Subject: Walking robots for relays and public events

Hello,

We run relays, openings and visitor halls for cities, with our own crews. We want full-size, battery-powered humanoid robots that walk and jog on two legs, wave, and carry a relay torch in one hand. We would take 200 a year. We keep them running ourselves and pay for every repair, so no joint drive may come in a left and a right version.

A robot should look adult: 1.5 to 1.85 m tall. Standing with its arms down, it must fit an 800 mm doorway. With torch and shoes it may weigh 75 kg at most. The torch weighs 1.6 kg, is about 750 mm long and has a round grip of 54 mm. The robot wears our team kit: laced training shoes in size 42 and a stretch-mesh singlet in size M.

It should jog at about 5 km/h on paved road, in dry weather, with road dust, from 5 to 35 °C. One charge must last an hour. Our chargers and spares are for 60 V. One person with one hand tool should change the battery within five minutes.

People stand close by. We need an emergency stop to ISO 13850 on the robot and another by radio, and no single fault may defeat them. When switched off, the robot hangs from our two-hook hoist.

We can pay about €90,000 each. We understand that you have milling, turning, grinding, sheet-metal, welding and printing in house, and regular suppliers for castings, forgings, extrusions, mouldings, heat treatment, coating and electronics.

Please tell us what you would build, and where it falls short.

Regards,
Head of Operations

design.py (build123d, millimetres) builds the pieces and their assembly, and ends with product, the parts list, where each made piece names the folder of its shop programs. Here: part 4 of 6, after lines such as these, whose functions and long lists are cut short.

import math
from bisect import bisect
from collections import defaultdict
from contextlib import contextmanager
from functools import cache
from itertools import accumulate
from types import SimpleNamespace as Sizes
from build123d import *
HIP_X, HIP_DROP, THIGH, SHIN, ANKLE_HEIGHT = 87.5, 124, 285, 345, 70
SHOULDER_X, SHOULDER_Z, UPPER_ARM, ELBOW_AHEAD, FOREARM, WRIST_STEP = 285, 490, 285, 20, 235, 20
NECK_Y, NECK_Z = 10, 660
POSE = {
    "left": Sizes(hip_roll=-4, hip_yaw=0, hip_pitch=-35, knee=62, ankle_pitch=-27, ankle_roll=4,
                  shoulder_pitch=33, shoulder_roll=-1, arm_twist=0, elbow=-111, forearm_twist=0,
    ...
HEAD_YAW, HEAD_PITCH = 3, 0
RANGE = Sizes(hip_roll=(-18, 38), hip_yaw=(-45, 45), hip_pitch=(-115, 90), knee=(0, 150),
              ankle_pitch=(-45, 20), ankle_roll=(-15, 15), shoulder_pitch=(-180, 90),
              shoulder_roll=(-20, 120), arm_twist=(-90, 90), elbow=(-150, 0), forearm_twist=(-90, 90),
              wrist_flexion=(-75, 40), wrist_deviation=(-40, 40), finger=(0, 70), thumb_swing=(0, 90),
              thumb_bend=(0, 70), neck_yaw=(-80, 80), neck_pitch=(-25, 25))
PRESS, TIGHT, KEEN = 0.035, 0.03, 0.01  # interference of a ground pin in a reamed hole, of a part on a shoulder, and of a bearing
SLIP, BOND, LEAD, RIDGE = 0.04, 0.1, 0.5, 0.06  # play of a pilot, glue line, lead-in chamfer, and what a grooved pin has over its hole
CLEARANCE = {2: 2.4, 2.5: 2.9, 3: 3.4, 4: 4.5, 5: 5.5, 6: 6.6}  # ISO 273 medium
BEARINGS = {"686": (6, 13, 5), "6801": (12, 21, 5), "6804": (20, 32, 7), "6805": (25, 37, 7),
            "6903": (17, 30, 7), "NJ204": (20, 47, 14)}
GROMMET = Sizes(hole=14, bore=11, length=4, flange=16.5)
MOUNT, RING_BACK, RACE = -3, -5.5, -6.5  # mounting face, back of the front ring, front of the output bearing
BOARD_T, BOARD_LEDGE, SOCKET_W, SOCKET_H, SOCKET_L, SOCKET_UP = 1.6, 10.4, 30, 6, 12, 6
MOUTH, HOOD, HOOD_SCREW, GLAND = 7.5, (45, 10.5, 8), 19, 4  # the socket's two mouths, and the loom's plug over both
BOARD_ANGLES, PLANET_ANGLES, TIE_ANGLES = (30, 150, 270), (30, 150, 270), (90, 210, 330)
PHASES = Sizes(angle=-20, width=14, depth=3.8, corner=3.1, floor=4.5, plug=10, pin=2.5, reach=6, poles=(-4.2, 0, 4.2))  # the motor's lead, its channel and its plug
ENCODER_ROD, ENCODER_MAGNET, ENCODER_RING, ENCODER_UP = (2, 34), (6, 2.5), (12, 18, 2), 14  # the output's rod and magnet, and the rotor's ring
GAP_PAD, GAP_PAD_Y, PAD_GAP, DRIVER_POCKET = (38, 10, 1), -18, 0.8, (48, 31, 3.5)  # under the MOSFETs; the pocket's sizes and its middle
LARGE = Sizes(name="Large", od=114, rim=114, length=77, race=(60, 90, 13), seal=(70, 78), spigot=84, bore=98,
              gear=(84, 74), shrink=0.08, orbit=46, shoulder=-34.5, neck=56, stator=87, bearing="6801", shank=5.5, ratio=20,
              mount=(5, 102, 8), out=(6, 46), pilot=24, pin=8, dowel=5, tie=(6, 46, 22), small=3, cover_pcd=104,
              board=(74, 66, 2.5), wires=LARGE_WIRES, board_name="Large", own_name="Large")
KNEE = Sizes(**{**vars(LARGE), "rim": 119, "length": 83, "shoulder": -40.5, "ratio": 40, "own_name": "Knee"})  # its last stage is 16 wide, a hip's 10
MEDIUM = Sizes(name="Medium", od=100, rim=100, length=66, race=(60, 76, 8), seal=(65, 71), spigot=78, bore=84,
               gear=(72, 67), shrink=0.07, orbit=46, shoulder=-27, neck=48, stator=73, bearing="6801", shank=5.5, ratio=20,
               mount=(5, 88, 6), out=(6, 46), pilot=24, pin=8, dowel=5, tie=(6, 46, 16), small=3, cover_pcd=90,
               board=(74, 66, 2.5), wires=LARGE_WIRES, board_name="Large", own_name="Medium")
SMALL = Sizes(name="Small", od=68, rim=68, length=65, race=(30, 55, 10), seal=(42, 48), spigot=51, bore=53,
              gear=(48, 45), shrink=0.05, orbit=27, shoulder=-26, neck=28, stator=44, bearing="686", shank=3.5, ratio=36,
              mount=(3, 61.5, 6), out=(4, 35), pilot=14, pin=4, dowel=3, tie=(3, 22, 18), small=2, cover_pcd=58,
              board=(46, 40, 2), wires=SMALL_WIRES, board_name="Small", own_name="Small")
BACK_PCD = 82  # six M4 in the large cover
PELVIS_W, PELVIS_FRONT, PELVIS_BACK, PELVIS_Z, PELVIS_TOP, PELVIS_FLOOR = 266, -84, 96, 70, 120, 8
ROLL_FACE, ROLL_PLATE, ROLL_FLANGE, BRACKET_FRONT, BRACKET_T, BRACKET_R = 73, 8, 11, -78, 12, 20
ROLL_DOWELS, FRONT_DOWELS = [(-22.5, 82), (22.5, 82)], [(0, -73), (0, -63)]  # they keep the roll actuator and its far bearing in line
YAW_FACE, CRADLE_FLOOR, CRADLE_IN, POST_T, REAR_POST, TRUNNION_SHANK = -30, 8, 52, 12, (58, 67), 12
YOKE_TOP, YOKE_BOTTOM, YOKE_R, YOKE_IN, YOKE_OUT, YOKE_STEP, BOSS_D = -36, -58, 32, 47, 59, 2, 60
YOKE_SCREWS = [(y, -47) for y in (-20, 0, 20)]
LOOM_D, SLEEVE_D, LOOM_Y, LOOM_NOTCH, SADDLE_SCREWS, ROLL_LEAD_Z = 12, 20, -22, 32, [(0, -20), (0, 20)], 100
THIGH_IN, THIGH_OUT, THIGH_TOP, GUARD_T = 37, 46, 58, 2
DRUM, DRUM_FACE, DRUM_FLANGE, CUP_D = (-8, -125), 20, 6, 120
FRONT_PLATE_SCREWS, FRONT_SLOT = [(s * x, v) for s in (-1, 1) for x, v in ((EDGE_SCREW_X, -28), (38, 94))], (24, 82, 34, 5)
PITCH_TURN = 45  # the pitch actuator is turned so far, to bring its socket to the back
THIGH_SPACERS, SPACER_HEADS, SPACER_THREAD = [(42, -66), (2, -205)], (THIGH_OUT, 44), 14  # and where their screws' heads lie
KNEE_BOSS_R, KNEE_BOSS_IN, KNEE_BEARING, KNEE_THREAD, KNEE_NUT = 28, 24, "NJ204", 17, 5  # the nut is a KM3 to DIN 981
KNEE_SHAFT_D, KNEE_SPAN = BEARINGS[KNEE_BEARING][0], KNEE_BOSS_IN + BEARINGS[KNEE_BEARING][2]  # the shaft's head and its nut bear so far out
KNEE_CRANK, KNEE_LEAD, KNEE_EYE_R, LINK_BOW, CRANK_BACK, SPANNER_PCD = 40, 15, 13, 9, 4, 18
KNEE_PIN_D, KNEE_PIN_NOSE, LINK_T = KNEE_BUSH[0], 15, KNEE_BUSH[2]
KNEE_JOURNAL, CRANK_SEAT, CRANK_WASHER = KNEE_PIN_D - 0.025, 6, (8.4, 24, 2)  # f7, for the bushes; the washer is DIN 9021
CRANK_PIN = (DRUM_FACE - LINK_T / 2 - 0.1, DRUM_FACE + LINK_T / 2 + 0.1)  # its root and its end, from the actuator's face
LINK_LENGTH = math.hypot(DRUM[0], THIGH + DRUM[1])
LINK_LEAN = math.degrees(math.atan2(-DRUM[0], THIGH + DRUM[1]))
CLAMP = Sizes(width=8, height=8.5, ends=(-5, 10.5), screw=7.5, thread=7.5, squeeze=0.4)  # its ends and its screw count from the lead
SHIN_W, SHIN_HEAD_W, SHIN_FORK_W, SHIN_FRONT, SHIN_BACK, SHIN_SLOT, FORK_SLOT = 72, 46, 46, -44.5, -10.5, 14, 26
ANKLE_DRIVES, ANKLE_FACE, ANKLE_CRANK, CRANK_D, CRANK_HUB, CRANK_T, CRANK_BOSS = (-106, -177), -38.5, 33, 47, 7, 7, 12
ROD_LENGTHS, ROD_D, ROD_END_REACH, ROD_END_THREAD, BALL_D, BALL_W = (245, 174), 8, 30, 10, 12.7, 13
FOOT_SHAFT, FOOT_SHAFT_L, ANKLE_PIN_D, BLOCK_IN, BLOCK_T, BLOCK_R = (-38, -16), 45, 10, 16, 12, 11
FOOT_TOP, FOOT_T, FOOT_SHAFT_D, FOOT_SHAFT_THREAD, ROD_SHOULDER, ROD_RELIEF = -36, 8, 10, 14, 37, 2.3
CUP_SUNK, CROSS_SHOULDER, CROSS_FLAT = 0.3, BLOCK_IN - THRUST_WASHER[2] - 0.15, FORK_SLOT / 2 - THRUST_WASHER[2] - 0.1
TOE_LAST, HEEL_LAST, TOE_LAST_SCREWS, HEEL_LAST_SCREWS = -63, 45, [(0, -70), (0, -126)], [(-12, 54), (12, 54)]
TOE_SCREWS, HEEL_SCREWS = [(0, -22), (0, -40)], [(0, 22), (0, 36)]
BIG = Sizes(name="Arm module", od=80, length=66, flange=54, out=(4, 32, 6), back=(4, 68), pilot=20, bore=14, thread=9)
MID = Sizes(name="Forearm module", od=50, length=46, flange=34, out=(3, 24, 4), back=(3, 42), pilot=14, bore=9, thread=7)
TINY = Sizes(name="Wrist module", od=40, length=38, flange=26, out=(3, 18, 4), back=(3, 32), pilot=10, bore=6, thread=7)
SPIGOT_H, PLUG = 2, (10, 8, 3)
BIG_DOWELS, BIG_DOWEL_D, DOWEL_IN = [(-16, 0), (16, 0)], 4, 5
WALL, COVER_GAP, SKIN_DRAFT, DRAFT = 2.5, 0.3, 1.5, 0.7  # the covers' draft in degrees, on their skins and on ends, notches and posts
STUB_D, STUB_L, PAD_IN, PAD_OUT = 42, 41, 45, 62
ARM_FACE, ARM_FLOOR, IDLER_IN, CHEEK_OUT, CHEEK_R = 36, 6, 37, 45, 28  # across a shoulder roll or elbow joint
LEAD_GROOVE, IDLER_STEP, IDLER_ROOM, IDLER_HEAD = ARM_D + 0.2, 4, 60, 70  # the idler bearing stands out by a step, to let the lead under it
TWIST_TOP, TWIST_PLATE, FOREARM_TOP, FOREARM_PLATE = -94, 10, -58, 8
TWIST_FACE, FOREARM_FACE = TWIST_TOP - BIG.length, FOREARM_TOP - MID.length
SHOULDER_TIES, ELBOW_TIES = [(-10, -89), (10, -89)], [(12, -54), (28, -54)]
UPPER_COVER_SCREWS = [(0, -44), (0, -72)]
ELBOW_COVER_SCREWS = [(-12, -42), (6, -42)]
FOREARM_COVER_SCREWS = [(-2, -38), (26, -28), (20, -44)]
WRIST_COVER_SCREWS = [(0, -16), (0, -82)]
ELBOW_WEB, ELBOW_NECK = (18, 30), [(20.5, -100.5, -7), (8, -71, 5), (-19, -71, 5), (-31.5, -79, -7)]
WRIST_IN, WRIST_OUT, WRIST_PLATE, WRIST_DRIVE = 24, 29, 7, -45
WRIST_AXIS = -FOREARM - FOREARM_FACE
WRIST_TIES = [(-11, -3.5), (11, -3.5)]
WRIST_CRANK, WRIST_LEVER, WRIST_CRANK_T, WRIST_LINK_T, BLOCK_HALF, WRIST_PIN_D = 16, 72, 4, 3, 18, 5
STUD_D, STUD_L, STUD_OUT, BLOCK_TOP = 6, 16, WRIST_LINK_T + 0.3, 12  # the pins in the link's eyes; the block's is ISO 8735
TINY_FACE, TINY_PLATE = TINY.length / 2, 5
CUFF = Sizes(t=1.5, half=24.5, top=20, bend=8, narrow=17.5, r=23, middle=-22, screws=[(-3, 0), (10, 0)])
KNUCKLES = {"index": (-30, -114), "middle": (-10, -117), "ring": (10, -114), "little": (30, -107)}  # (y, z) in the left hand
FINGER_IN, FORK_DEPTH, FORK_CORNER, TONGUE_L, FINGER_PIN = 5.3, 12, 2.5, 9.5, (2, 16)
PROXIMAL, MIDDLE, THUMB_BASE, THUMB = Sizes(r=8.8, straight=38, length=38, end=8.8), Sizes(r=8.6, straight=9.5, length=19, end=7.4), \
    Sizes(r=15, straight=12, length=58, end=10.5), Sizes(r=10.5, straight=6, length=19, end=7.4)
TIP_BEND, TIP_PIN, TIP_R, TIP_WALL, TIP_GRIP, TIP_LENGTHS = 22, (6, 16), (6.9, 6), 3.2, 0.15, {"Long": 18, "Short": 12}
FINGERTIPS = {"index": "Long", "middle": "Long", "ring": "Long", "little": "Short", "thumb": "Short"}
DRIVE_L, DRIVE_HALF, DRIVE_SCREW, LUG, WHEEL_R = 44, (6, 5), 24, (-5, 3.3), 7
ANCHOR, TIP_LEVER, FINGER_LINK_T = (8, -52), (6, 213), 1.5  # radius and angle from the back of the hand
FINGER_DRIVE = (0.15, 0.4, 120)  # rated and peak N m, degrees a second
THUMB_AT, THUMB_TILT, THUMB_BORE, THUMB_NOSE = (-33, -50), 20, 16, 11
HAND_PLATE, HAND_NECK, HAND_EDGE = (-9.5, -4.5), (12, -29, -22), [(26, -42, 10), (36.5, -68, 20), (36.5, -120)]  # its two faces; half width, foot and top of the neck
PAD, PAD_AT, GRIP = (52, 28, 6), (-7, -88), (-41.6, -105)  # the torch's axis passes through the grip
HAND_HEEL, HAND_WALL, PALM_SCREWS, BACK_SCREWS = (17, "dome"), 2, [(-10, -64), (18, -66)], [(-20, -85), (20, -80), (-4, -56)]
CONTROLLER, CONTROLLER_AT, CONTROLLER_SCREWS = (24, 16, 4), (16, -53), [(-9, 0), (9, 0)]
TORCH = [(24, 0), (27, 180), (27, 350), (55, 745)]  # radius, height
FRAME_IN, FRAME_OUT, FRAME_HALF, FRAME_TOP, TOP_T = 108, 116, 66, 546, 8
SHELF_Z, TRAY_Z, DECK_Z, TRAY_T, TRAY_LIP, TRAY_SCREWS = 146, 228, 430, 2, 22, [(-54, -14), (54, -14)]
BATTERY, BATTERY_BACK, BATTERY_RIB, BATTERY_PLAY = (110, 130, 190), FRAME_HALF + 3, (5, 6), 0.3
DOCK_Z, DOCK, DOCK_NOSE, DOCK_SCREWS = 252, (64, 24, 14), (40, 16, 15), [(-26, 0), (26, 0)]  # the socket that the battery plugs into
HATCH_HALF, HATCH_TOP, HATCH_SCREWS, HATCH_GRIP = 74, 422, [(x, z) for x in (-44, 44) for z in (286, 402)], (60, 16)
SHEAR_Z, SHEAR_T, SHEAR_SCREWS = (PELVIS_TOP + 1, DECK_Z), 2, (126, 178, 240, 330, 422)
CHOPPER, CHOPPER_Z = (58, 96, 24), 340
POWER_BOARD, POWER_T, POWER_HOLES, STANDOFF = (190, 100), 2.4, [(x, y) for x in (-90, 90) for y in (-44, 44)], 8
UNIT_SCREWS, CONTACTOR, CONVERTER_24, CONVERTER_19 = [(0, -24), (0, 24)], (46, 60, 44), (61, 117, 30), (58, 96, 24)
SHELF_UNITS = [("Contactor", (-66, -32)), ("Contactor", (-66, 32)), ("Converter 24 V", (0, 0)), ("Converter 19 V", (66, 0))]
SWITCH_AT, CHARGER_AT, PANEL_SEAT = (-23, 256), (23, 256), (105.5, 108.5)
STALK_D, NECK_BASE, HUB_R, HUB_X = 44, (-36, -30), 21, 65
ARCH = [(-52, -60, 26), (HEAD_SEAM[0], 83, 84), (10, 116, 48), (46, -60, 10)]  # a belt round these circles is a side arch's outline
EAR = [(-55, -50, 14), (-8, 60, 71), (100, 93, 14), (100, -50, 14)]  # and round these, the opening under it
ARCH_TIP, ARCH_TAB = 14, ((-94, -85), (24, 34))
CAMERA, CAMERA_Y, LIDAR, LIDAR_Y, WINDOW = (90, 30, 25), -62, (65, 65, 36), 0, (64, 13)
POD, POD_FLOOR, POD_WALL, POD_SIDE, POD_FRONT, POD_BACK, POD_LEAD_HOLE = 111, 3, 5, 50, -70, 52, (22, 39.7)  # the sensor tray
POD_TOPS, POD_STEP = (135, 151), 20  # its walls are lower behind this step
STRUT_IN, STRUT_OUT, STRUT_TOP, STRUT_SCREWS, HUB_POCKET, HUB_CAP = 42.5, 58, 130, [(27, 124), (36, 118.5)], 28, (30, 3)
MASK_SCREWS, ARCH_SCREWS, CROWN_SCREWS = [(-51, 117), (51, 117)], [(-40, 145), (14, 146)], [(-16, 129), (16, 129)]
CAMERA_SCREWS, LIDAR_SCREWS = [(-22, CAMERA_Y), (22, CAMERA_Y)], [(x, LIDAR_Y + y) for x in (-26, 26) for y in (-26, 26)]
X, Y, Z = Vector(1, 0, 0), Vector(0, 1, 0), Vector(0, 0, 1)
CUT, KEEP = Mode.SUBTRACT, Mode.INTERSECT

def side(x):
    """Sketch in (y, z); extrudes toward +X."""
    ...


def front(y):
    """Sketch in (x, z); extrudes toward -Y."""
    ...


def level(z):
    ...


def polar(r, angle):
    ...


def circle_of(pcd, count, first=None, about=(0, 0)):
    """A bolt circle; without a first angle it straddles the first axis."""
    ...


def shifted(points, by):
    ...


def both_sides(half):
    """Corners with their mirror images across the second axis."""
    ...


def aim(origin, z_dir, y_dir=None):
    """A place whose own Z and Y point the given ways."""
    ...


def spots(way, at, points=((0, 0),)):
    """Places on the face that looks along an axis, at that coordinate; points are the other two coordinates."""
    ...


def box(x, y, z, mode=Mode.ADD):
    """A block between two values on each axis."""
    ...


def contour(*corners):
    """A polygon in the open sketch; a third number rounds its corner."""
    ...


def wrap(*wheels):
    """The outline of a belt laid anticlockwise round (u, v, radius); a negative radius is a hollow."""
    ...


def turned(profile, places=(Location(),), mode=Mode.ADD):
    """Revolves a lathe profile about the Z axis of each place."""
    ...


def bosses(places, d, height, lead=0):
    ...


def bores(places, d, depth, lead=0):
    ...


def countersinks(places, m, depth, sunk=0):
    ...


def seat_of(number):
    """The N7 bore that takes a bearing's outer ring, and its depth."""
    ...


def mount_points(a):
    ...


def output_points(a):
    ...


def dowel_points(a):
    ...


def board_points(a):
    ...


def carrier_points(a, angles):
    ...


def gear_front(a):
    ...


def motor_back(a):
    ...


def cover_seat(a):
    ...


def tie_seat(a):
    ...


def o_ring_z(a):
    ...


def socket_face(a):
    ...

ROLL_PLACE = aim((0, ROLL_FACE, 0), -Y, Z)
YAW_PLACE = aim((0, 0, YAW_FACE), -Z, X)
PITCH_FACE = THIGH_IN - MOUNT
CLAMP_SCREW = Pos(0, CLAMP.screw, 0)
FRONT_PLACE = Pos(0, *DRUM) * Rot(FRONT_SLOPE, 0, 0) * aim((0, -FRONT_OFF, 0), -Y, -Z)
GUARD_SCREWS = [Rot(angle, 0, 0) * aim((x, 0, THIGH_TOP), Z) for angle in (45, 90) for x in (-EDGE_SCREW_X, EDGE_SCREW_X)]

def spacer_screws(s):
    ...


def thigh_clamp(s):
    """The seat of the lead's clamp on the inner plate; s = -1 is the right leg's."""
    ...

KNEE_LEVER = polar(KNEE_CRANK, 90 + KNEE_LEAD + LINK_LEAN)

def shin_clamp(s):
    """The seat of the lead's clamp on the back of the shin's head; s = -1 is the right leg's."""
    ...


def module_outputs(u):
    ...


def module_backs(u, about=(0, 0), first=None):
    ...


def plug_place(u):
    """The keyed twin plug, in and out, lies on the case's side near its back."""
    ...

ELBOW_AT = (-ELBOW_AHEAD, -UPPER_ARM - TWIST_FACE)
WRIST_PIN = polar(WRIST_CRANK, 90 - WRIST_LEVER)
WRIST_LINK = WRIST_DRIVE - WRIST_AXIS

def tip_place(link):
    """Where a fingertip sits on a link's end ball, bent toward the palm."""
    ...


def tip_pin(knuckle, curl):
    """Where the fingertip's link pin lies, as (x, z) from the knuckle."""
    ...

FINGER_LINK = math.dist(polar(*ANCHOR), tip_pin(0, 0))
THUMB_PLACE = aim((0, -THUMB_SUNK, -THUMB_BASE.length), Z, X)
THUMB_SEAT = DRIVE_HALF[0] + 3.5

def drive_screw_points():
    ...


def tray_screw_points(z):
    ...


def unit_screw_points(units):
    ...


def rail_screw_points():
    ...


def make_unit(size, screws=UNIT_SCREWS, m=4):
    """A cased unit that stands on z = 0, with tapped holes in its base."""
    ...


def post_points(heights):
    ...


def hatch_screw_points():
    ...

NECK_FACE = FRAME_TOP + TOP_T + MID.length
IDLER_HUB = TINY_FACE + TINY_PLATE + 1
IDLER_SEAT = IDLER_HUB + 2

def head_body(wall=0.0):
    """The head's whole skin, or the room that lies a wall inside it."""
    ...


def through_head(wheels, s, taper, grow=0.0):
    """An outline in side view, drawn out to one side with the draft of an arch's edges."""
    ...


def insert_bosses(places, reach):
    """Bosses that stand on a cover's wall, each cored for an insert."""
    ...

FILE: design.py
def make_head_arch(s):
    """Silver arch from the chin, over the side opening, to the back of the crown."""
    outline = through_head(ARCH, 1, -DRAFT)
    with BuildPart(mode=Mode.PRIVATE) as tab:
        box((0, 100), *ARCH_TAB)
        add(head_body(WALL / 2), mode=KEEP)
        add(head_body(WALL + 1.4), mode=CUT)
        add(head_body() - head_body(WALL + COVER_GAP / 2) - outline, mode=CUT)
    with BuildPart(mode=Mode.PRIVATE) as posts:
        insert_bosses(spots(-X, STRUT_IN, ARCH_SCREWS), 40)
        add(head_body(WALL / 2), mode=KEEP)
    with BuildPart() as arch:
        add(outline)
        box((0, ARCH_TIP), (-150, 150), (-100, 200), CUT)
        add(through_head(EAR, 1, DRAFT), mode=CUT)
        add(head_body(), mode=KEEP)
        add(head_body(WALL), mode=CUT)
        add([tab.part, posts.part])
        if s < 0:
            mirror(about=Plane.YZ, mode=Mode.REPLACE)
    return arch.part

def make_sensor_tray():
    """Carries camera, lidar and the head's covers, between the two struts."""
    floor, inside, lug, shelf = POD + POD_FLOOR, STRUT_IN - POD_WALL, MASK_SCREWS[1], CAMERA_Y + CAMERA[1] / 2 + 1
    with BuildPart() as tray:
        with BuildSketch(side(-STRUT_IN)):
            contour((shelf, POD), (POD_BACK, POD), (POD_BACK, POD_TOPS[0]), (POD_STEP, POD_TOPS[0]), (POD_STEP, POD_TOPS[1]), (shelf, POD_TOPS[1]))
        extrude(amount=2 * STRUT_IN)
        with BuildSketch(level(POD)):
            contour(*both_sides([(lug[0] + 4.5, POD_FRONT), (lug[0] + 4.5, POD_FRONT + POD_WALL), (STRUT_IN, shelf - 3, 8), (STRUT_IN, shelf + 3)]))
        extrude(amount=POD_FLOOR)
        for s in (1, -1):
            box((s * (CAMERA[0] / 2 + 1), s * (lug[0] + 4.5)), (POD_FRONT, POD_FRONT + POD_WALL), (POD, lug[1] + 5))
        with BuildSketch(level(floor)):
            contour(*both_sides([(inside, shelf - 1), (inside, POD_BACK - POD_WALL, 8)]))
        extrude(amount=50, mode=CUT)
        bores(spots(Z, floor, [(0, LIDAR_Y)]), 47, POD_FLOOR)
        bores(spots(Z, floor, CAMERA_SCREWS + LIDAR_SCREWS), CLEARANCE[3], POD_FLOOR)
        bores(spots(Z, floor, [POD_LEAD_HOLE]), GROMMET.hole, POD_FLOOR)
        bores(spots(-Y, POD_FRONT, MASK_SCREWS), CLEARANCE[3], POD_WALL)
        bores(spots(Y, POD_BACK, CROWN_SCREWS), 3, POD_WALL)
        for s in (1, -1):
            bores(spots(s * X, s * STRUT_IN, STRUT_SCREWS), 3, POD_WALL)
            bores(spots(s * X, s * STRUT_IN, ARCH_SCREWS), CLEARANCE[3], POD_WALL)
    return tray.part


def make_head_strut(s):
    """Carries the tray from a hub of the pitch joint: s = -1 is on the module's output, s = 1 on the idler bearing."""
    inner, mouth, (seat, width) = IDLER_HUB if s > 0 else TINY_FACE, spots(s * X, s * HUB_X), seat_of("6801")
    with BuildPart() as strut:
        with BuildSketch(side(s * STRUT_IN)):
            wrap((0, 0, HUB_R), (28.5, 2, -7), (-8, 80, 60), (42, STRUT_TOP - 4, 4), (23, STRUT_TOP - 4, 4), (-17, 80, -52))
        extrude(amount=s * (STRUT_OUT - STRUT_IN))
        box((s * POD_SIDE, s * 100), (0, 100), (POD - 0.3, 200), CUT)
        bosses(spots(s * X, s * inner), 2 * HUB_R, STRUT_IN - inner)
        bosses(spots(s * X, s * STRUT_OUT), 2 * HUB_R, HUB_X - STRUT_OUT, 3)
        countersinks(spots(s * X, s * POD_SIDE, STRUT_SCREWS), 3, POD_SIDE - STRUT_IN)
        bores(mouth, *HUB_CAP)
        if s > 0:
            bores(mouth, HUB_POCKET, HUB_X - IDLER_SEAT - width)
            bores(spots(X, IDLER_SEAT + width), seat, width, LEAD)
            bores(mouth, round(seat) - 4, HUB_X - inner)
        else:
            bores(mouth, HUB_POCKET, HUB_X - inner - 5)
            bores(spots(-X, -inner - 5, module_outputs(TINY)), CLEARANCE[3], 5)
            with BuildSketch(side(-inner)):
                wrap((0, 0, TINY.pilot / 2 + 0.1), (0, -30, TINY.pilot / 2 + 0.1))  # the output's spigot slides in here
            extrude(amount=-SPIGOT_H - 0.3, mode=CUT)
    return strut.part


def make_hub_cap():
    """A blanking plug with three ribs, drawn as they lie in the bore."""
    (d, thick), rib = HUB_CAP, (HUB_POCKET + PRESS) / 2
    ribs = [p for z in (-thick - 1.5, -thick - 4, -thick - 6.5) for p in ((rib - 1, z), (rib, z), (rib, z - 0.6), (rib - 1, z - 1.5))]
    with BuildPart() as cap:
        turned([(0, 0), (d / 2 - 0.1, 0), (d / 2 - 0.1, -thick), (rib - 1, -thick), *ribs, (rib - 2.5, ribs[-1][1]), (rib - 2.5, -2), (0, -2)])
    return cap.part


def make_camera():
    with BuildPart() as camera:
        with BuildSketch(front(CAMERA[1] / 2)), Locations((0, CAMERA[2] / 2)):
            RectangleRounded(CAMERA[0], CAMERA[2], 8)
        extrude(amount=CAMERA[1])
        bores(spots(-Y, -CAMERA[1] / 2, [(x, CAMERA[2] / 2) for x in (-25, -8, 9, 25)]), 10, 1)
        bores(spots(-Z, 0, shifted(CAMERA_SCREWS, (0, -CAMERA_Y))), 3, 7)
    return camera.part


def make_lidar():
    """Hangs upside down, with its dome in the head's opening."""
    with BuildPart() as lidar:
        add(make_unit(LIDAR, shifted(LIDAR_SCREWS, (0, -LIDAR_Y)), 3))
        with Locations((0, 0, -1)):
            Sphere(22.5)
    return lidar.part


# ================================================================ putting it together
PLACES, BODIES = defaultdict(list), defaultdict(list)
JOINTS, JOINS, COUPLES, LOOPS, DRIVES, CABLES, TOOLS, STEPS = [], [], [], [], [], [], [], [[]]
SOCKETS, LINKS = {}, {}
HERE = Location()


def numbers(vector):
    return [round(v, 4) for v in vector]


class Link:
    """A body of the robot, seen from one of its frames."""

    def __init__(self, body, frame):
        self.body, self.frame = body, frame
        LINKS.setdefault(body, self)

    def at(self, place):
        return Link(self.body, self.frame * place)

    def point(self, *p):
        return (self.frame * Pos(*p)).position

    def way(self, v):
        return (self.point(v) - self.frame.position).normalized()

    def joint(self, name, kind, at, axis, **more):
        JOINTS.append({"name": name, "type": kind, "on": self.body, "moves": name, "at": numbers(self.point(at)), "axis": numbers(self.way(axis)), **more})

    def hinge(self, name, at, axis, angle=0, limits=None, **more):
        """The next link, turned to its angle; the joint's range counts from there."""
        self.joint(name, "hinge", at, axis, **({"range": [round(end - angle, 2) for end in limits]} if limits else {}), **more)
        return Link(name, self.frame * Pos(at) * Location((0, 0, 0), tuple(axis), angle))

    def add(self, piece, place=HERE):
        PLACES[piece].append(self.frame * place)
        BODIES[self.body].append(name := f"{piece}-{len(PLACES[piece])}")
        return name

    def bring(self, copies, way, travel, **more):
        """One step of the order: these copies come in from that way."""
        STEPS[-1].append({"put": list(copies), **({"from": numbers(self.way(way)), "travel": travel} if STEPS[-1] else {}), **more})

    def slide(self, copies, *moves):
        """A step in several straight moves, listed from the copies' place outward."""
        STEPS[-1].append({"put": list(copies), "path": [numbers(self.way(m) * m.length) for m in moves]})

    def put(self, piece, place=HERE, way=Z, travel=60, into=None, by="press"):
        self.bring([name := self.add(piece, place)], way, travel)
        if into:
            JOINS.append([name, into, by])
        return name

    def insert(self, piece, places, travel, into=None, by="press", flip=False):
        """Copies that each go in along their own Z axis."""
        steps = defaultdict(list)
        for place in places:
            way = ((place * Pos(0, 0, -1 if flip else 1)).position - place.position)
            steps[tuple(numbers(way))].append(self.add(piece, place))
        for way, names in steps.items():
            self.bring(names, Vector(way), travel)
        names = [name for group in steps.values() for name in group]
        JOINS.extend([name, into, by] for name in names if into)
        return names

    def screws(self, kind, m, length, places):
        return self.insert(f"{kind} screw M{m}x{length}", places, length + 12)

    def bearing(self, number, place, inner, way, travel=30):
        """A bearing whose outer ring is on this link and whose inner ring is on another."""
        rings = [self.add(f"Bearing {number} outer ring", place), Link(inner.body, self.frame).add(f"Bearing {number} inner ring", place)]
        self.bring(rings, way, travel)
        return rings


@contextmanager
def bench(name):
    """What is put inside this block is built aside first."""
    STEPS.append([])
    yield [f"@{name}"]
    steps = STEPS.pop()
    STEPS[-1].append({"group": name, "steps": steps})


def solve(miss, low, high):
    """The angle between two others at which a linkage closes."""
    for _ in range(50):
        middle = (low + high) / 2
        low, high = (middle, high) if miss(middle) * miss(low) > 0 else (low, middle)
    return low


def close_loop(first, second, at, axis, **more):
    LOOPS.append({"between": [first.body, second.body], "at": numbers(first.point(at)), "axis": numbers(first.way(axis)), **more})


def drive(joint, by, rated, peak, speed, **more):
    DRIVES.append({"joint": joint, "by": by, "rated": rated, "peak": peak, "speed": speed, **more})


def build_actuator(a, name, case, out, joint):
    """One leg actuator on the bench. Both links are seen from the output face; the joint is the one that its output turns with."""
    size, back, end = a.name, motor_back(a), -a.length
    rotor = case.hinge(f"{name} rotor", Vector(0, 0, back), Z).at(Pos(0, 0, -back))
    motor = Pos(0, 0, LARGE.length - a.length) if a is KNEE else HERE
    phases = Rot(0, 0, PHASES.angle) * Pos(a.bore / 2, 0, cover_seat(a))
    with bench(f"{name} actuator") as actuator:
        housing = case.put(f"{a.own_name} housing")
        gears = [link.add(f"{a.own_name} gear {part}") for link, part in ((case, "case"), (out, "carrier"), (rotor, "sun"))]
        case.bring(gears, Z, 70)
        with bench(f"{name} output bearing") as output:
            flange = out.put(f"{size} output flange")
            out.insert(f"Dowel {a.dowel}x{2 * a.dowel + 2}", spots(Z, -a.dowel - 2, dowel_points(a)), 20, flange)
            races = [link.add(f"{size} roller bearing {ring} ring", Pos(0, 0, gear_front(a))) for link, ring in ((case, "outer"), (out, "inner"))]
            case.bring(races, -Z, 30)
        case.bring(output, Z, 40)
        out.screws("Cap", a.tie[0], a.tie[2], spots(Z, tie_seat(a), carrier_points(a, TIE_ANGLES)))
        ring = case.put(f"{size} front ring")
        case.screws("Countersunk", a.small, 2 * a.small + 2, spots(Z, MOUNT, circle_of(a.mount[1], 2, 0)))
        case.put(f"{size} lip seal", Pos(0, 0, -5), into=ring)
        stator = case.put(f"{size} stator", motor, -Z, into=gears[0], by="glue")
        case.put("Phase plug", phases, -Z, 25, housing, "glue")
        with bench(f"{name} rotor bell") as bell:
            shaft = rotor.put(f"{size} rotor shaft", motor)
            bearings = [case.bearing(a.bearing, Pos(0, 0, back + z), rotor, Z) for z in (0, BEARINGS[a.bearing][2])]
            magnets = rotor.put(f"{size} rotor", motor, into=shaft, by="glue")
            rotor.put("Encoder ring", Pos(0, 0, back - 4.5 - ENCODER_RING[2]), -Z, 15, shaft, "glue")
        case.bring(bell, -Z, 50)
        with bench(f"{name} output encoder") as encoder:
            rod = out.put("Encoder rod", Pos(0, 0, end + ENCODER_UP))
            out.put("Encoder magnet", Pos(0, 0, end + ENCODER_UP), -Z, 15, rod, "glue")
        case.bring(encoder, -Z, 50)
        with bench(f"{name} back cover") as lid:
            cover = case.put(f"{a.own_name} cover")
            socket = aim((0, socket_face(a), end + SOCKET_UP), Y, Z)
            case.put("Drive socket", socket, Y, 25, cover, "glue")
            case.put("Phase socket", phases, Z, 20, cover, "glue")
            if a is not SMALL:
                case.put("Gap pad", Pos(0, GAP_PAD_Y, end + BOARD_LEDGE - PAD_GAP), Z, 15, cover, "glue")
            case.put(f"{a.board_name} driver board", Pos(0, 0, end + BOARD_LEDGE), Z, 20)
            case.screws("Pan", a.board[2], 6, spots(Z, end + BOARD_LEDGE + BOARD_T, board_points(a)))
            case.bring([case.add(f"{size} O-ring", Pos(0, 0, o_ring_z(a)))], Z, 15, in_place="opened")
        case.bring(lid, -Z, 30)
        case.screws("Cap", a.small, 2 * a.small + 12, spots(-Z, end + 3.3, circle_of(a.cover_pcd, 4)))
    JOINS.extend([[gears[0], housing, "press"], [races[1], flange, "press"], [flange, gears[1], "glue"], [gears[2], shaft, "glue"], [rod, gears[1], "glue"],
                  *([outer, gears[0], "glue"] for outer, _ in bearings), *([inner, shaft, "press"] for _, inner in bearings)])
    turns = next(j for j in JOINTS if j["name"] == joint)
    sense = round(Vector(turns["axis"]).dot(case.way(Z))) * (1 if turns["on"] == case.body else -1)
    COUPLES.append({"follows": rotor.body, "drive": joint, "ratio": sense * a.ratio, "between": [gears[2], gears[1]], "unit": True})
    SOCKETS[name] = case.at(socket)
    lay_actuator_leads(a, case.at(Pos(0, 0, end)))
    return actuator, [stator, magnets]


def bolt_output(a, out, seat=None):
    length = {"Large": 25, "Knee": 22, "Medium": 22, "Small": 14}[a.own_name]
    out.screws("Cap", a.out[0], length, spots(Z, seat or 2 * a.out[0], output_points(a)))


def fit_module(u, case, out, toward, travel=80):
    """A bought module, from the front onto its seat, its plug turned toward a way; both links are seen from its output face."""
    case = max((case.at(Rot(0, 0, 90 * k)) for k in range(4)), key=lambda turned_case: turned_case.way(X + Y).dot(toward))
    pair = [case.add(f"{u.name} case"), out.add(f"{u.name} output")]
    case.bring(pair, Z, travel)
    if u is BIG:
        out.insert("Dowel 4x10", spots(Z, -DOWEL_IN, BIG_DOWELS), 12, pair[1], "glue")  # in retaining compound: the gear must not be pressed on
    SOCKETS[out.body] = case.at(plug_place(u))
    return pair


def fit_saddle(piece, seat):
    seat.put(piece, travel=20)
    seat.screws("Button", 4, 10, spots(Z, 2, SADDLE_SCREWS))


def fit_clamp(seat):
    seat.put("Lead clamp", travel=20)
    seat.screws("Cap", 3, 14, [CLAMP_SCREW * Pos(0, 0, CLAMP.height)])


def build_shin(name, s, pose, shin, link):
    """Shin, ankle and foot, with the knee link pinned in the shin's head."""
    cross = shin.hinge(f"{name} ankle pitch", Vector(0, 0, -SHIN), X, pose.ankle_pitch, RANGE.ankle_pitch)
    foot = cross.hinge(f"{name} ankle roll", Vector(), -s * Y, pose.ankle_roll, RANGE.ankle_roll)
    frame = shin.put("Shin")
    for hand in (1, -1):
        shin.insert("Needle bearing HK1010", spots(hand * X, hand * FORK_SLOT / 2, [(0, -SHIN)]), 25, frame)
        shin.put("Thrust washer", aim((hand * FORK_SLOT / 2, 0, -SHIN), -hand * X), -Z, 30, frame, "glue")
    spider = cross.put("Ankle cross", aim((0, 0, 0), Y, Z), -Z, 60)
    cross.put("Ankle pin", aim((-22.5, 0, 0), X), X, 60, spider)
    for toe, block, way in ((True, "Toe block", -Y), (False, "Heel block", Y)):
        with bench(f"{name} {block.lower()}") as pillow:
            body = foot.put(block)
            foot.put("Needle bearing HK1010", aim(way * (BLOCK_IN + CUP_SUNK), way), -way, 20, body)
            foot.put("Thrust washer", aim(way * BLOCK_IN, -way), -way, 10, body, "glue")
            if toe:
                foot.put("Foot shaft", aim((0, *FOOT_SHAFT), X), X, 50, body)
        foot.bring(pillow, way, 50)
    with bench(f"{name} sole") as sole:
        foot.put("Foot plate")
        for piece, points in (("Toe last", TOE_LAST_SCREWS), ("Heel last", HEEL_LAST_SCREWS)):
            with bench(f"{name} {piece.lower()}") as last:
                foot.insert("Insert M3", spots(-Z, FOOT_TOP, points), 15, foot.put(piece))  # knurled, and pressed in hot
            foot.bring(last, Z, 30)
        foot.screws("Countersunk", 3, 14, spots(-Z, FOOT_TOP - FOOT_T, TOE_LAST_SCREWS + HEEL_LAST_SCREWS))
    foot.bring(sole, -Z, 60)
    foot.screws("Countersunk", 5, 16, spots(-Z, FOOT_TOP - FOOT_T, TOE_SCREWS + HEEL_SCREWS))
    rods = []
    for z, length, hand, where, axis in zip(ANKLE_DRIVES, ROD_LENGTHS, (-s, s), ("upper", "lower"), ("pitch", "roll")):
        label, face, ball = f"{name} {where} ankle", Vector(0, ANKLE_FACE, z), Vector(0, ANKLE_CRANK, CRANK_HUB + CRANK_T + CRANK_BOSS + BALL_W / 2)
        foot_ball = Vector(hand * (FOOT_SHAFT_L + BALL_W) / 2, *FOOT_SHAFT)
        outward = aim((0, 0, 0), -Y, hand * X)
        angle = solve(lambda t: (shin.at(Pos(face) * Rot(0, -t, 0) * outward).point(ball) - foot.point(foot_ball)).length - length, -70, 70)
        crank = shin.hinge(f"{label} crank", face, -Y, angle).at(outward)
        case = shin.at(aim(face, -Y, Z if where == "upper" else Vector(s * math.sin(math.pi / 3), 0, 0.5)))
        actuator, motor = build_actuator(SMALL, label, case, crank, crank.body)
        shin.bring(actuator, Y, 90)
        case.screws("Cap", 3, 14, spots(Z, ANKLE_FACE - SHIN_FRONT - 3.3, mount_points(SMALL)))
        crank.put("Ankle crank", travel=30)
        bolt_output(SMALL, crank)
        other = f"{name} ankle {'roll' if axis == 'pitch' else 'pitch'}"
        drive(f"{name} ankle {axis}", motor, *{"pitch": (30, 91), "roll": (19, 58)}[axis], 460, **{"with": other})  # both motors work on both axes
        rods.append((label, crank, ball, foot_ball, length, hand))
    for label, crank, ball, foot_ball, length, hand in rods:
        top, bottom = crank.point(ball), foot.point(foot_ball)
        up = (top - bottom).normalized()
        across = (foot.way(X) - up * foot.way(X).dot(up)).normalized()
        crank.joint(f"{label} rod", "ball", ball, Vector(0, 0, 1))
        JOINTS[-1]["axis"] = numbers(up)
        rod = Link(f"{label} rod", aim(top, up, up.cross(across)))
        with bench(f"{label} rod") as tie:
            rod.put("Long ankle rod" if length == max(ROD_LENGTHS) else "Short ankle rod")
            for end, holder, seat, way in ((HERE, crank, Pos(ball), Z), (aim((0, 0, -length), -Z, X), foot, aim(foot_ball, X), -Z)):
                rod.put("Lock nut M6", end * Pos(0, 0, -ROD_END_REACH - 3), way, 25)
                rod.bring([rod.add("Rod end", end), holder.add("Rod end ball", seat)], way, 25)
        shin.bring(tie, Vector(hand, -0.3, 0), 45)
        crank.screws("Button", 6, 25, [Pos(ball) * Pos(0, 0, BALL_W / 2)])
        foot.screws("Button", 6, 25, [aim(foot_ball + X * (hand * BALL_W / 2), hand * X)])
        close_loop(rod, foot, Vector(0, 0, -length), Z, type="ball")
    with bench(f"{name} knee link") as tie:
        bar = link.put("Knee link")
        link.insert("Knee bush", spots(X, -LINK_T / 2, [(0, 0), (0, -LINK_LENGTH)]), 25, bar)
    shin.bring(tie, Vector(0, -1, 1), 70)
    shin.put("Shin pin", aim((0, *KNEE_LEVER), X), X, 60, frame)
    fit_clamp(shin.at(shin_clamp(s)))
    return foot


def build_leg(name, s, trunk):
    """A whole leg with its hip, as it goes under the pelvis."""
    pose, out = POSE[name], s * X
    hip = trunk.at(Pos(s * HIP_X, 0, 0))
    cradle = hip.hinge(f"{name} hip roll", Vector(), -s * Y, pose.hip_roll, RANGE.hip_roll)
    yoke = cradle.hinge(f"{name} hip yaw", Vector(), s * Z, pose.hip_yaw, RANGE.hip_yaw)
    thigh = yoke.hinge(f"{name} hip pitch", Vector(0, 0, -HIP_DROP), X, pose.hip_pitch, RANGE.hip_pitch)
    shin = thigh.hinge(f"{name} knee", Vector(0, 0, -THIGH), X, pose.knee, RANGE.knee)
    swing = KNEE_LEAD + LINK_LEAN + pose.knee
    crank = thigh.hinge(f"{name} knee crank", Vector(0, *DRUM), X, swing)
    link = crank.hinge(f"{name} knee link", Z * KNEE_CRANK, X, LINK_LEAN - swing)
    close_loop(link, shin, Z * -LINK_LENGTH, X)
    crank = crank.at(aim(out * DRUM_FACE, -out, Z))

    with bench(f"{name} thigh") as limb:
        outer = thigh.put(f"{name.title()} outer thigh plate")
        drum = thigh.at(aim((s * DRUM_FACE, *DRUM), -out, Z))
        actuator, motor = build_actuator(KNEE, f"{name} knee", drum, crank, crank.body)
        thigh.bring(actuator, out, 60)
        drive(shin.body, motor, 100, 290, 690)  # the peak holds from 40 to 110 degrees; beyond, the controller keeps the link under 9 kN, and it keeps the knee below 125 degrees
        drum.screws("Countersunk", 5, 20, spots(Z, MOUNT + DRUM_FLANGE, mount_points(KNEE)))
        drum.at(aim((0, socket_face(KNEE), SOCKET_UP - KNEE.length), Y, Z)).put("Loom plug", travel=20)
        drum.screws("Cap", 3, 14, spots(Y, socket_face(KNEE) + 0.5 + HOOD[2], [(x, SOCKET_UP - KNEE.length) for x in (-HOOD_SCREW, HOOD_SCREW)]))
        crank.put("Knee crank", travel=40)
        bolt_output(KNEE, crank, CRANK_SEAT)
        pitch = aim(-out * PITCH_FACE, -out, -Z)
        pitch_out = yoke.at(Pos(0, 0, -HIP_DROP) * pitch)
        actuator, motor = build_actuator(LARGE, f"{name} hip pitch", thigh.at(Rot(PITCH_TURN, 0, 0) * pitch), pitch_out, thigh.body)
        thigh.bring(actuator, -out, 60)
        drive(thigh.body, motor, 50, 130, 690)  # with yaw and roll at zero, the thigh meets the trunnion bracket at -111 degrees, so the controller stops it at -108
        thigh.screws("Countersunk", 4, 14, spots(out, s * THIGH_OUT, circle_of(BACK_PCD, 6, PITCH_TURN)))
        idler = thigh.bearing("6805", aim(out * THIGH_OUT, -out), yoke, out)
        thigh.insert("Thigh spacer", spots(-out, 0, THIGH_SPACERS), 90)
        thigh.screws("Countersunk", 5, 20, spacer_screws(s))
        knee = [thigh.bearing(KNEE_BEARING, aim((s * KNEE_BOSS_IN, 0, -THIGH), out), shin, -out)]
        with bench(f"{name} shin") as lower:
            foot = build_shin(name, s, pose, shin, link)
        thigh.bring(lower, -out, 120)
        crank.put("Crank washer", Pos(0, KNEE_CRANK, CRANK_PIN[1]), Z, 20)
        crank.screws("Button", 8, 10, [Pos(0, KNEE_CRANK, CRANK_PIN[1] + CRANK_WASHER[2])])
        with bench(f"{name} inner plate") as plate:
            inner = thigh.put(f"{name.title()} inner thigh plate")
            knee.append(thigh.bearing(KNEE_BEARING, aim((-s * KNEE_BOSS_IN, 0, -THIGH), -out), shin, out))
            fit_clamp(thigh.at(thigh_clamp(s)))
        thigh.bring(plate, -out, 50)
        thigh.at(pitch).screws("Countersunk", 5, 20, spots(Z, MOUNT + THIGH_OUT - THIGH_IN, mount_points(LARGE)))
        thigh.screws("Countersunk", 5, 20, spacer_screws(-s))
        shaft = shin.put("Knee shaft", aim((0, 0, 0), out), out, 110)  # a transition fit; the nut clamps rings and shin
        shin.put("Knee nut", aim(-out * KNEE_SPAN, -out), -out, 25)
        face = thigh.at(FRONT_PLACE)
        face.put("Thigh front plate", HERE if s > 0 else Pos(0, 0, GUARD_T) * Rot(0, 180, 0), Z, 30)
        face.screws("Button", 3, 8, spots(Z, GUARD_T, FRONT_PLATE_SCREWS))
        thigh.put("Hip guard", way=Vector(0, -1, 0.4), travel=70)
        thigh.screws("Button", 3, 8, [p * Pos(0, 0, GUARD_T) for p in GUARD_SCREWS])
        hand = HERE if s > 0 else Rot(0, 0, 180)
        yoke.put("Yoke drive arm", hand * Rot(0, 0, 180), -out, 30)
        bolt_output(LARGE, pitch_out)
    JOINS.extend([[idler[0], outer, "press"], [knee[0][0], outer, "press"], [knee[1][0], inner, "press"], *([ring, shaft, "press"] for _, ring in knee)])

    hip.insert("Dowel 4x10", spots(Z, PELVIS_Z - DOWEL_IN, ROLL_DOWELS), 12, hip.put("Roll bracket"))
    actuator, motor = build_actuator(LARGE, f"{name} hip roll", hip.at(ROLL_PLACE), cradle.at(ROLL_PLACE), cradle.body)
    hip.bring(actuator, Y, 60)
    drive(cradle.body, motor, 50, 130, 570)
    hip.at(ROLL_PLACE).screws("Countersunk", 5, 20, spots(Z, MOUNT + ROLL_PLATE, mount_points(LARGE)))
    carrier = cradle.put("Hip cradle", way=-Y, travel=40)
    bolt_output(LARGE, cradle.at(ROLL_PLACE), ROLL_FACE - REAR_POST[0])
    pin = cradle.put("Roll trunnion", aim((0, -CRADLE_IN - POST_T, 0), -Y), -Y, 30, carrier)
    with bench(f"{name} trunnion bracket") as bracket:
        holder = hip.put("Trunnion bracket")
        hip.insert("Dowel 4x10", spots(Z, PELVIS_Z - DOWEL_IN, FRONT_DOWELS), 12, holder)
        rings = hip.bearing("6903", aim((0, BRACKET_FRONT, 0), Y), cradle, -Y)
    hip.bring(bracket, -Y, 30)  # pressed by its inner ring, with the anvil behind the post of the still empty cradle
    JOINS.extend([[rings[0], holder, "press"], [rings[1], pin, "press"]])
    actuator, motor = build_actuator(MEDIUM, f"{name} hip yaw", cradle.at(hand * YAW_PLACE), yoke.at(YAW_PLACE), yoke.body)
    cradle.bring(actuator, Z, 110)
    drive(yoke.body, motor, 25, 70, 570)
    cradle.at(YAW_PLACE).screws("Countersunk", 5, 20, spots(Z, MOUNT + CRADLE_FLOOR, mount_points(MEDIUM)))
    yoke.put("Yoke bar", way=-Z, travel=50)
    bolt_output(MEDIUM, yoke.at(YAW_PLACE))
    yoke.slide(limb, -out * 3, Z * -150)
    yoke.screws("Cap", 6, 16, spots(-out, -s * (YOKE_OUT - 6.2), YOKE_SCREWS))
    yoke.put("Yoke idler arm", hand, out, 30, idler[1], "glue")  # in medium-strength retaining compound, on the bare, activated journal
    yoke.screws("Cap", 6, 16, spots(out, s * (YOKE_OUT - 6.2), YOKE_SCREWS))
    fit_saddle("Loom guide", yoke.at(aim((s * YOKE_OUT, 0, -HIP_DROP), out, Z)))
    return foot


def curl_of(knuckle):
    """How far the link bends a finger's middle joint."""
    return solve(lambda c: math.dist(polar(*ANCHOR), tip_pin(knuckle, c)) - FINGER_LINK, -5, 115)


def gap_to_torch(torch, place, link, finger):
    """From a fingertip on a link to the torch, whose place is seen from the same frame."""
    (root, end), length = TIP_R, TIP_LENGTHS[FINGERTIPS[finger]]
    tip = torch.inverse() * place * tip_place(link)
    centres = ((tip * Pos(0, 0, (length - end) * k / 4)).position for k in range(5))
    return min(math.hypot(p.X, p.Y) - root + (root - end) * k / 4 for k, p in enumerate(centres)) - TORCH[1][0]


TORCH_PLACE = aim((GRIP[0], 0, GRIP[1]), Y, Z)


def fit_knuckle(piece, link, hub, way):
    """A link goes over its drive's nose, and the key through both."""
    part = link.put(piece, way=way, travel=30)
    link.put("Finger key", aim((0, 0, 0), Y), Y, 25, hub)
    return part


def fit_fingertip(link, part, sizes, finger):
    seat = link.at(tip_place(sizes))
    pin = seat.put("Fingertip pin", Pos(0, 0, -TIP_PIN[1] / 2), Z, 20, part)
    seat.put(f"{FINGERTIPS[finger]} fingertip", travel=20, into=pin)

def build_finger(name, finger, root, knuckle):
    """One finger on its drive; the root link is seen from the knuckle."""
    curl = curl_of(knuckle)
    (ax, az), (px, pz) = polar(*ANCHOR), tip_pin(knuckle, curl)
    first = root.hinge(name, Vector(), Y, knuckle, RANGE.finger)
    tip = first.hinge(f"{name} tip", Z * -PROXIMAL.length, Y, curl)
    link = root.hinge(f"{name} link", Vector(ax, LUG[1] + 1, az), Y, math.degrees(math.atan2(ax - px, az - pz)))
    close_loop(link, tip, Z * -FINGER_LINK, Y)
    with bench(name) as whole:
        motor = [root.add("Finger drive case"), first.add("Finger drive hub", aim((0, 0, 0), Y))]
        root.bring(motor, Z, 0)
        root.put("Link pin", aim((ax, FINGER_IN - 0.2, az), -Y), Y, 15, motor[0])
        link.put("Finger link", aim((0, FINGER_LINK_T / 2, 0), -Y, Z), Y, 10)
        with bench(f"{name} tip") as end:
            middle = tip.put("Middle link")
            lever = polar(*TIP_LEVER)
            tip.put("Dowel 2x8", aim((lever[0], FINGER_IN - 0.2, lever[1]), -Y), Y, 15, middle)
            fit_fingertip(tip, middle, MIDDLE, finger)
        tip.bring(end, -Y, 20)
        part = fit_knuckle("Finger", first, motor[1], X)
        first.put("Finger pin", aim((0, -FINGER_PIN[1] / 2, -PROXIMAL.length), Y), Y, 25, part)
    drive(name, motor, *FINGER_DRIVE)
    return whole


def build_hand(name, s, pose, hand):
    def mirrored(points):
        return [(s * y, z) for y, z in points]

    def closed(finger):
        def gap(angle):
            first = Pos(0, 0, KNUCKLES[finger][1]) * Rot(0, angle, 0)
            return min(-(first.inverse() * TORCH_PLACE).position.X - TORCH[1][0] - PROXIMAL.r,
                       gap_to_torch(TORCH_PLACE, first * Pos(0, 0, -PROXIMAL.length) * Rot(0, curl_of(angle), 0), MIDDLE, finger))
        return round(solve(gap, 10, 50), 2)

    palm, back = HAND_PLATE
    frame = hand.put(f"{name.title()} hand frame")
    pose.fingers = pose.fingers or [closed(finger) for finger in KNUCKLES]
    for (finger, (y, z)), angle in zip(KNUCKLES.items(), pose.fingers):
        hand.bring(build_finger(f"{name} {finger} finger", finger, hand.at(Pos(0, s * y, z)), angle), X, 40)
    place = Pos(0, s * THUMB_AT[0], THUMB_AT[1]) * Rot(s * THUMB_TILT, 0, 0) * aim((0, 0, 0), s * Y, -Z)
    root = hand.at(place)
    base = root.hinge(f"{name} thumb swing", Vector(), s * Y, pose.thumb_swing, RANGE.thumb_swing)
    sleeve = SOCKETS[f"{name} thumb"] = base.at(THUMB_PLACE)
    torch = hand.frame * TORCH_PLACE
    pose.thumb_bend = pose.thumb_bend or round(solve(lambda angle: gap_to_torch(torch, sleeve.frame * Rot(0, angle, 0), THUMB, "thumb"), 0, RANGE.thumb_bend[1]), 2)
    thumb = sleeve.hinge(f"{name} thumb", Vector(), Y, pose.thumb_bend, RANGE.thumb_bend)
    with bench(f"{name} thumb") as whole:
        for fixed, moving, piece in ((root, base, "Thumb base"), (sleeve, thumb, "Thumb")):
            motor = [fixed.add("Finger drive case"), moving.add("Finger drive hub", aim((0, 0, 0), Y))]
            fixed.bring(motor, -Z, 60)
            if fixed is sleeve:
                sleeve.screws("Cap", 2, 8, spots(X, THUMB_SEAT, [(0, DRIVE_SCREW)]))
            part = fit_knuckle(piece, moving, motor[1], -Z)
            drive(moving.body, motor, *FINGER_DRIVE)
        fit_fingertip(thumb, part, THUMB, "thumb")
    hand.bring(whole, X, 40)
    hand.screws("Countersunk", 2, 8, spots(-X, palm, mirrored(drive_screw_points())))
    hand.insert("Hand controller", spots(X, back, mirrored([CONTROLLER_AT])), 25)
    hand.screws("Cap", 2, 8, spots(X, back + CONTROLLER[2], mirrored(shifted(CONTROLLER_SCREWS, CONTROLLER_AT))))
    hand.insert("Palm pad", spots(-X, palm, mirrored([PAD_AT])), 8, frame, "glue")
    for way, piece, points in ((-1, "palm", PALM_SCREWS), (1, "hand back", BACK_SCREWS)):
        hand.put(f"{name.title()} {piece}", way=way * X, travel=40)
        hand.insert("Cap screw M2x8", spots(way * X, HAND_PLATE[way > 0] + 3 * way, mirrored(points)), 35)


def build_wrist(name, s, pose, wrist):
    """From the forearm's twist output to the fingertips. The right one is the left one turned half round."""
    block = wrist.hinge(f"{name} wrist flexion", Z * WRIST_AXIS, -Y, pose.wrist_flexion, RANGE.wrist_flexion)
    hand = block.hinge(f"{name} wrist deviation", Z * -WRIST_STEP, s * X, pose.wrist_deviation, RANGE.wrist_deviation)
    face, swing = Vector(0, WRIST_IN - TINY.length, WRIST_DRIVE), WRIST_LEVER - pose.wrist_flexion
    crank = wrist.hinge(f"{name} wrist crank", face, Y, swing)
    link = crank.hinge(f"{name} wrist link", Vector(0, -WRIST_CRANK_T - 1.65, WRIST_CRANK), Y, -swing)
    close_loop(link, block, Z * -WRIST_LINK, Y)
    crank = crank.at(aim((0, 0, 0), -Y, Z))

    with bench(f"{name} wrist fork") as part:
        fork = wrist.put("Wrist fork")
        wrist.insert("Grommet", spots(-Z, -WRIST_PLATE), 12, fork)
        wrist.put("Wrist bush", aim((0, WRIST_IN, WRIST_AXIS), Y), -Y, 15, fork)
    wrist.bring(part, -Z, 30)
    wrist.screws("Cap", 3, 12, spots(-Z, -WRIST_PLATE, module_outputs(MID)))
    drive(block.body, fit_module(TINY, wrist.at(aim(face, -Y, Z)), crank, wrist.way(Z - X), 60), 4, 12, 290)
    wrist.screws("Countersunk", 3, 10, spots(Y, WRIST_OUT, module_backs(TINY, (0, WRIST_DRIVE))))
    crank.put("Wrist crank", travel=20)
    crank.screws("Countersunk", 3, 10, spots(Z, WRIST_CRANK_T, module_outputs(TINY)))
    with bench(f"{name} wrist block") as part:
        body = block.put("Wrist block")
        block.insert("Wrist stud", spots(-Y, -BLOCK_HALF - STUD_OUT, [WRIST_PIN]), 20, body)
        place = aim((-TINY_FACE, 0, 0), -X)
        drive(hand.body, fit_module(TINY, block.at(Pos(0, 0, -WRIST_STEP) * place), hand.at(place), block.way(s * Y - Z), 50), 4, 12, 290)
        block.screws("Countersunk", 3, 10, spots(X, TINY_FACE + TINY_PLATE, module_backs(TINY, (0, -WRIST_STEP))))
        with bench(f"{name} hand") as whole:
            build_hand(name, s, pose, hand)
        hand.bring(whole, -X, 50)
        hand.screws("Countersunk", 3, 10, spots(-X, -TINY_FACE - TINY_PLATE, module_outputs(TINY)))
        block.put("Wrist cuff", travel=80)
        block.screws("Button", 3, 8, spots(Z, CUFF.top + CUFF.t, CUFF.screws))
    wrist.bring(part, -Z, 60)
    block.put("Dowel 5x16", aim((0, BLOCK_HALF - 5, 0), Y), Y, 25, body)
    link.put("Wrist link", aim((0, WRIST_LINK_T / 2, 0), -Y, Z), -Y, 20)
    crank.screws("Button", 4, 6, [Pos(0, WRIST_CRANK, WRIST_CRANK_T + STUD_OUT)])
    block.screws("Button", 4, 6, spots(-Y, -BLOCK_HALF - STUD_OUT, [WRIST_PIN]))
    with bench(f"{name} wrist cheek") as part:
        cheek = wrist.put("Wrist cheek")
        wrist.put("Wrist bush", aim((0, -WRIST_IN, WRIST_AXIS), -Y), Y, 15, cheek)
    wrist.bring(part, -Y, 25)
    wrist.screws("Countersunk", 3, 12, spots(-Y, -WRIST_OUT, WRIST_TIES))
    block.put("Dowel 5x16", aim((0, 5 - BLOCK_HALF, 0), -Y), -Y, 25, body)
    for turn in (HERE, Rot(0, 0, 180)):
        wrist.at(turn).slide([wrist.at(turn).add("Wrist cover")], Y * 7, Z * 20, Y * 40)
        wrist.at(turn).screws("Cap", 3, 8, spots(Y, WRIST_OUT + 3, WRIST_COVER_SCREWS))
    TOOLS.append({"on": f"{name.title()} hand frame-1", "at": numbers(hand.point(TORCH_PLACE.position)), "payload_kg": 1.6})
    return hand


def fit_fork(name, link, inner, way, fork, cheek, ties, journal, module, step=0):
    """A fork on a roll or elbow module: the drive cheek with the next module under its plate, then the idler cheek."""
    with bench(f"{name} {fork.lower()}") as part:
        pair = module(link.put(fork))
    link.bring(part, -way, 90)
    link.screws("Cap", 4, 12, spots(-way, 4.5 - CHEEK_OUT, module_outputs(BIG)))
    with bench(f"{name} {cheek.lower()}") as part:
        body = link.put(cheek)
        rings = link.bearing("6804", aim(way * (IDLER_IN + step), way), inner, -way)
    link.bring(part, way, 30)
    link.screws("Countersunk", 4, 16, spots(way, CHEEK_OUT, ties))
    JOINS.extend([[rings[0], body, "press"], [rings[1], journal, "press"]])
    return pair


def build_arm(name, s, trunk, shoulder):
    pose = POSE[name]
    upper = shoulder.hinge(f"{name} shoulder roll", Vector(), -s * Y, pose.shoulder_roll, RANGE.shoulder_roll)
    twist = upper.hinge(f"{name} arm twist", Z * TWIST_FACE, s * Z, pose.arm_twist, RANGE.arm_twist)
    forearm = twist.hinge(f"{name} elbow", Vector(0, *ELBOW_AT), X, pose.elbow, RANGE.elbow)
    wrist = forearm.hinge(f"{name} forearm twist", Vector(0, ELBOW_AHEAD, FOREARM_FACE), s * Z, pose.forearm_twist, RANGE.forearm_twist)
    half_round, down = Rot(0, 0, 90 - 90 * s), aim((0, 0, 0), -Z)  # shoulder and wrist of the right arm are the left arm's, turned half round
    shoulder, upper = shoulder.at(half_round), upper.at(half_round)

    shoulder.put("Shoulder stub", aim((-PAD_OUT - STUB_L, 0, 0), X), X, 30)
    with bench(f"{name} shoulder housing") as part:
        journal = shoulder.put("Shoulder housing")
        shoulder.insert("Dowel 4x10", spots(-X, DOWEL_IN - PAD_OUT, BIG_DOWELS), 12, journal)
    shoulder.bring(part, X, 30)
    shoulder.slide([shoulder.add("Cap screw M4x65", place) for place in spots(X, -PAD_IN, module_outputs(BIG))], X * 66, Y * -70)
    place = aim((0, -ARM_FACE, 0), -Y)
    drive(upper.body, fit_module(BIG, shoulder.at(place * Rot(0, 0, 45)), upper.at(place), shoulder.way(-Z)), 24, 70, 290, brake=True)
    shoulder.screws("Countersunk", 4, 14, spots(Y, ARM_FACE, module_backs(BIG, first=0)))

    def twist_module(fork):
        pair = fit_module(BIG, upper.at(Pos(0, 0, TWIST_FACE) * down), twist.at(down), upper.way(Y - X), 30)
        upper.screws("Countersunk", 4, 16, spots(Z, TWIST_TOP + TWIST_PLATE, module_backs(BIG)))
        return pair

    def forearm_module(fork):
        forearm.insert("Grommet", spots(Z, FOREARM_TOP + FOREARM_PLATE, [(0, ELBOW_AHEAD)]), 12, fork)
        pair = fit_module(MID, forearm.at(Pos(0, ELBOW_AHEAD, FOREARM_FACE) * down), wrist.at(down), forearm.way(X + Y), 30)
        forearm.screws("Countersunk", 3, 14, spots(Z, FOREARM_TOP + FOREARM_PLATE, module_backs(MID, (0, ELBOW_AHEAD))))
        return pair

    drive(twist.body, fit_fork(name, upper, shoulder, Y, "Shoulder fork", "Shoulder cheek", SHOULDER_TIES, journal, twist_module, IDLER_STEP), 24, 55, 290, brake=True)
    journal = twist.put("Elbow bracket", way=-Z, travel=30)
    twist.screws("Cap", 4, 18, spots(-Z, -10, module_outputs(BIG)))
    place = aim((-ARM_FACE, 0, 0), -X)
    drive(forearm.body, fit_module(BIG, twist.at(Pos(0, *ELBOW_AT) * place), forearm.at(place), twist.way(Y + Z)), 24, 70, 290, brake=True)
    twist.screws("Countersunk", 4, 14, spots(X, ARM_FACE, module_backs(BIG, ELBOW_AT)))
    for hand, piece in ((1, "Elbow cover A"), (-1, "Elbow cover B")):
        twist.put(piece, way=hand * X, travel=80)
        twist.insert("Cap screw M3x8", spots(hand * X, ELBOW_WEB[hand > 0] + 3 * hand, [ELBOW_COVER_SCREWS[hand > 0]]), 75)
    drive(wrist.body, fit_fork(name, forearm, twist, X, "Elbow fork", "Elbow cheek", ELBOW_TIES, journal, forearm_module), 6, 12, 290)
    hand = build_wrist(name, s, pose, wrist.at(half_round))
    for turn in (HERE, Rot(0, 0, 180)):
        upper.at(turn).put("Upper arm cover", way=Y, travel=70)
        upper.at(turn).screws("Cap", 3, 10, spots(Y, CHEEK_OUT + 3, UPPER_COVER_SCREWS))
    for way, piece in ((1, "Forearm cover A"), (-1, "Forearm cover B")):
        forearm.put(piece, way=way * X, travel=70)
        forearm.screws("Cap", 3, 10, spots(way * X, way * (CHEEK_OUT + 3), FOREARM_COVER_SCREWS))
    return hand


def build_head(trunk):
    neck = trunk.hinge("neck yaw", Vector(0, NECK_Y, NECK_Z), Z, HEAD_YAW, RANGE.neck_yaw)
    head = neck.hinge("neck pitch", Vector(), X, HEAD_PITCH, RANGE.neck_pitch)
    return neck, head


def fit_head(trunk, neck, head):
    neck.put("Neck stalk", Pos(0, 0, NECK_FACE - NECK_Z), travel=30)
    bracket = neck.put("Neck bracket", travel=30)
    neck.screws("Cap", 3, 35, spots(Z, NECK_BASE[1], module_outputs(MID)))
    place = aim((-TINY_FACE, 0, 0), -X)
    drive(head.body, fit_module(TINY, neck.at(place), head.at(place), neck.way(Y + Z), 50), 4, 10, 170)
    neck.screws("Countersunk", 3, 10, spots(X, TINY_FACE + TINY_PLATE, module_backs(TINY)))
    with bench("head") as part:
        head.insert("Grommet", spots(-Z, POD, [POD_LEAD_HOLE]), 12, head.put("Sensor tray"))
        struts = {}
        for s, strut, arch in ((-1, "Head drive strut", "Right head arch"), (1, "Head idler strut", "Left head arch")):
            struts[s] = head.put(strut, way=s * X)
            head.screws("Countersunk", 3, 12, spots(s * X, s * POD_SIDE, STRUT_SCREWS))
            with bench(arch.lower()) as cover:
                head.insert("Insert M3", spots(-s * X, s * STRUT_IN, ARCH_SCREWS), 15, head.put(arch))  # knurled, and pressed in hot
            head.bring(cover, s * X, 60)
            head.screws("Button", 3, 10, spots(-s * X, s * (STRUT_IN - POD_WALL), ARCH_SCREWS))
        head.put("Depth camera", Pos(0, CAMERA_Y, POD + POD_FLOOR), -Y)
        head.put("Lidar", Pos(0, LIDAR_Y, POD + POD_FLOOR), travel=80)
        head.screws("Button", 3, 8, spots(-Z, POD, CAMERA_SCREWS + LIDAR_SCREWS))
        with bench("face mask") as cover:
            head.insert("Insert M3", spots(Y, POD_FRONT, MASK_SCREWS), 15, head.put("Face mask"))
        head.bring(cover, -Y, 110)
        head.screws("Button", 3, 10, spots(Y, POD_FRONT + POD_WALL, MASK_SCREWS))
        head.put("Crown cap", way=Y, travel=90)
        head.screws("Cap", 3, 8, spots(Y, POD_BACK + 3, CROWN_SCREWS))
    head.bring(part, Z, 80)
    head.screws("Cap", 3, 10, spots(-X, -TINY_FACE - 5, module_outputs(TINY)))
    pin = neck.put("Neck pin", aim((TINY_FACE + TINY_PLATE, 0, 0), X), X, 60, bracket)
    rings = head.bearing("6801", aim((IDLER_SEAT, 0, 0), X), neck, X, 50)
    JOINS.extend([[rings[0], struts[1], "press"], [rings[1], pin, "press"]])
    for s, strut in struts.items():
        head.insert("Hub cap", spots(s * X, s * HUB_X), 15, strut)


def build_tray(trunk, z, name, load):
    with bench(name) as part:
        tray = trunk.at(Pos(0, 0, z))
        sheet = tray.put("Tray")
        for s in (1, -1):
            tray.insert("Clinch nut M4", spots(-s * X, s * (FRAME_IN - TRAY_T), TRAY_SCREWS), 12, sheet)
        load(tray)
    trunk.bring(part, Y, 160)
    for s in (1, -1):
        trunk.screws("Cap", 4, 14, spots(s * X, s * FRAME_OUT, tray_screw_points(z)))


def load_shelf(tray):
    for piece, at in SHELF_UNITS:
        tray.put(piece, Pos(*at))
    tray.screws("Button", 4, 10, spots(-Z, -TRAY_T, unit_screw_points(SHELF_UNITS)))


def load_rails(tray):
    for turn in (HERE, Rot(0, 0, 180)):
        tray.put("Battery rail", turn, travel=20)
    tray.screws("Button", 4, 10, spots(-Z, -TRAY_T, rail_screw_points()))


def fit_shear_panel(trunk):
    face = trunk.at(aim((0, -FRAME_HALF, 0), -Y, Z))
    with bench("shear panel") as panel:
        face.put("Shear panel")
        for piece, z, points in (("Battery socket", DOCK_Z, DOCK_SCREWS), ("Brake chopper", CHOPPER_Z, UNIT_SCREWS)):
            face.put(piece, Pos(0, z, SHEAR_T), travel=30)
            face.screws("Button", 4, 10, spots(-Z, 0, shifted(points, (0, z))))
    face.bring(panel, Z, 40)
    face.screws("Button", 4, 10, spots(Z, SHEAR_T, post_points(SHEAR_SCREWS)))


def fit_battery(trunk):
    """It goes in through the back shell, and is changed the same way."""
    with bench("battery hatch") as hatch:
        trunk.put("Battery hatch")
        for fitting, at in (("Main switch", SWITCH_AT), ("Charging socket", CHARGER_AT)):
            trunk.insert(fitting, spots(Y, PANEL_SEAT[1], [at]), 30)
            trunk.insert("Panel nut", spots(-Y, PANEL_SEAT[0], [at]), 25)
    with bench("battery") as pack:
        trunk.put("Battery", Pos(0, 0, TRAY_Z))
        trunk.bring(hatch, Y, 50)
        trunk.screws("Cap", 4, 10, spots(Y, BATTERY_BACK + 3, HATCH_SCREWS))
    trunk.bring(pack, Y, 190)
    trunk.screws("Cap", 4, 14, spots(Y, BATTERY_BACK + 3, hatch_screw_points()))


def load_deck(tray):
    tray.insert("Standoff", spots(Z, 0, POWER_HOLES), 15)
    tray.screws("Pan", 3, 5, spots(-Z, -TRAY_T, POWER_HOLES))
    tray.put("Power board", Pos(0, 0, STANDOFF))
    tray.screws("Pan", 3, 6, spots(Z, STANDOFF + POWER_T, POWER_HOLES))


def stance_height():
    p = POSE["left"]
    ankle = Rot(0, -p.hip_roll, 0) * Rot(0, 0, p.hip_yaw) * Pos(0, 0, -HIP_DROP) * Rot(p.hip_pitch, 0, 0) * Pos(0, 0, -THIGH) * Rot(p.knee, 0, 0) * Pos(0, 0, -SHIN)
    return ANKLE_HEIGHT - ankle.position.Z
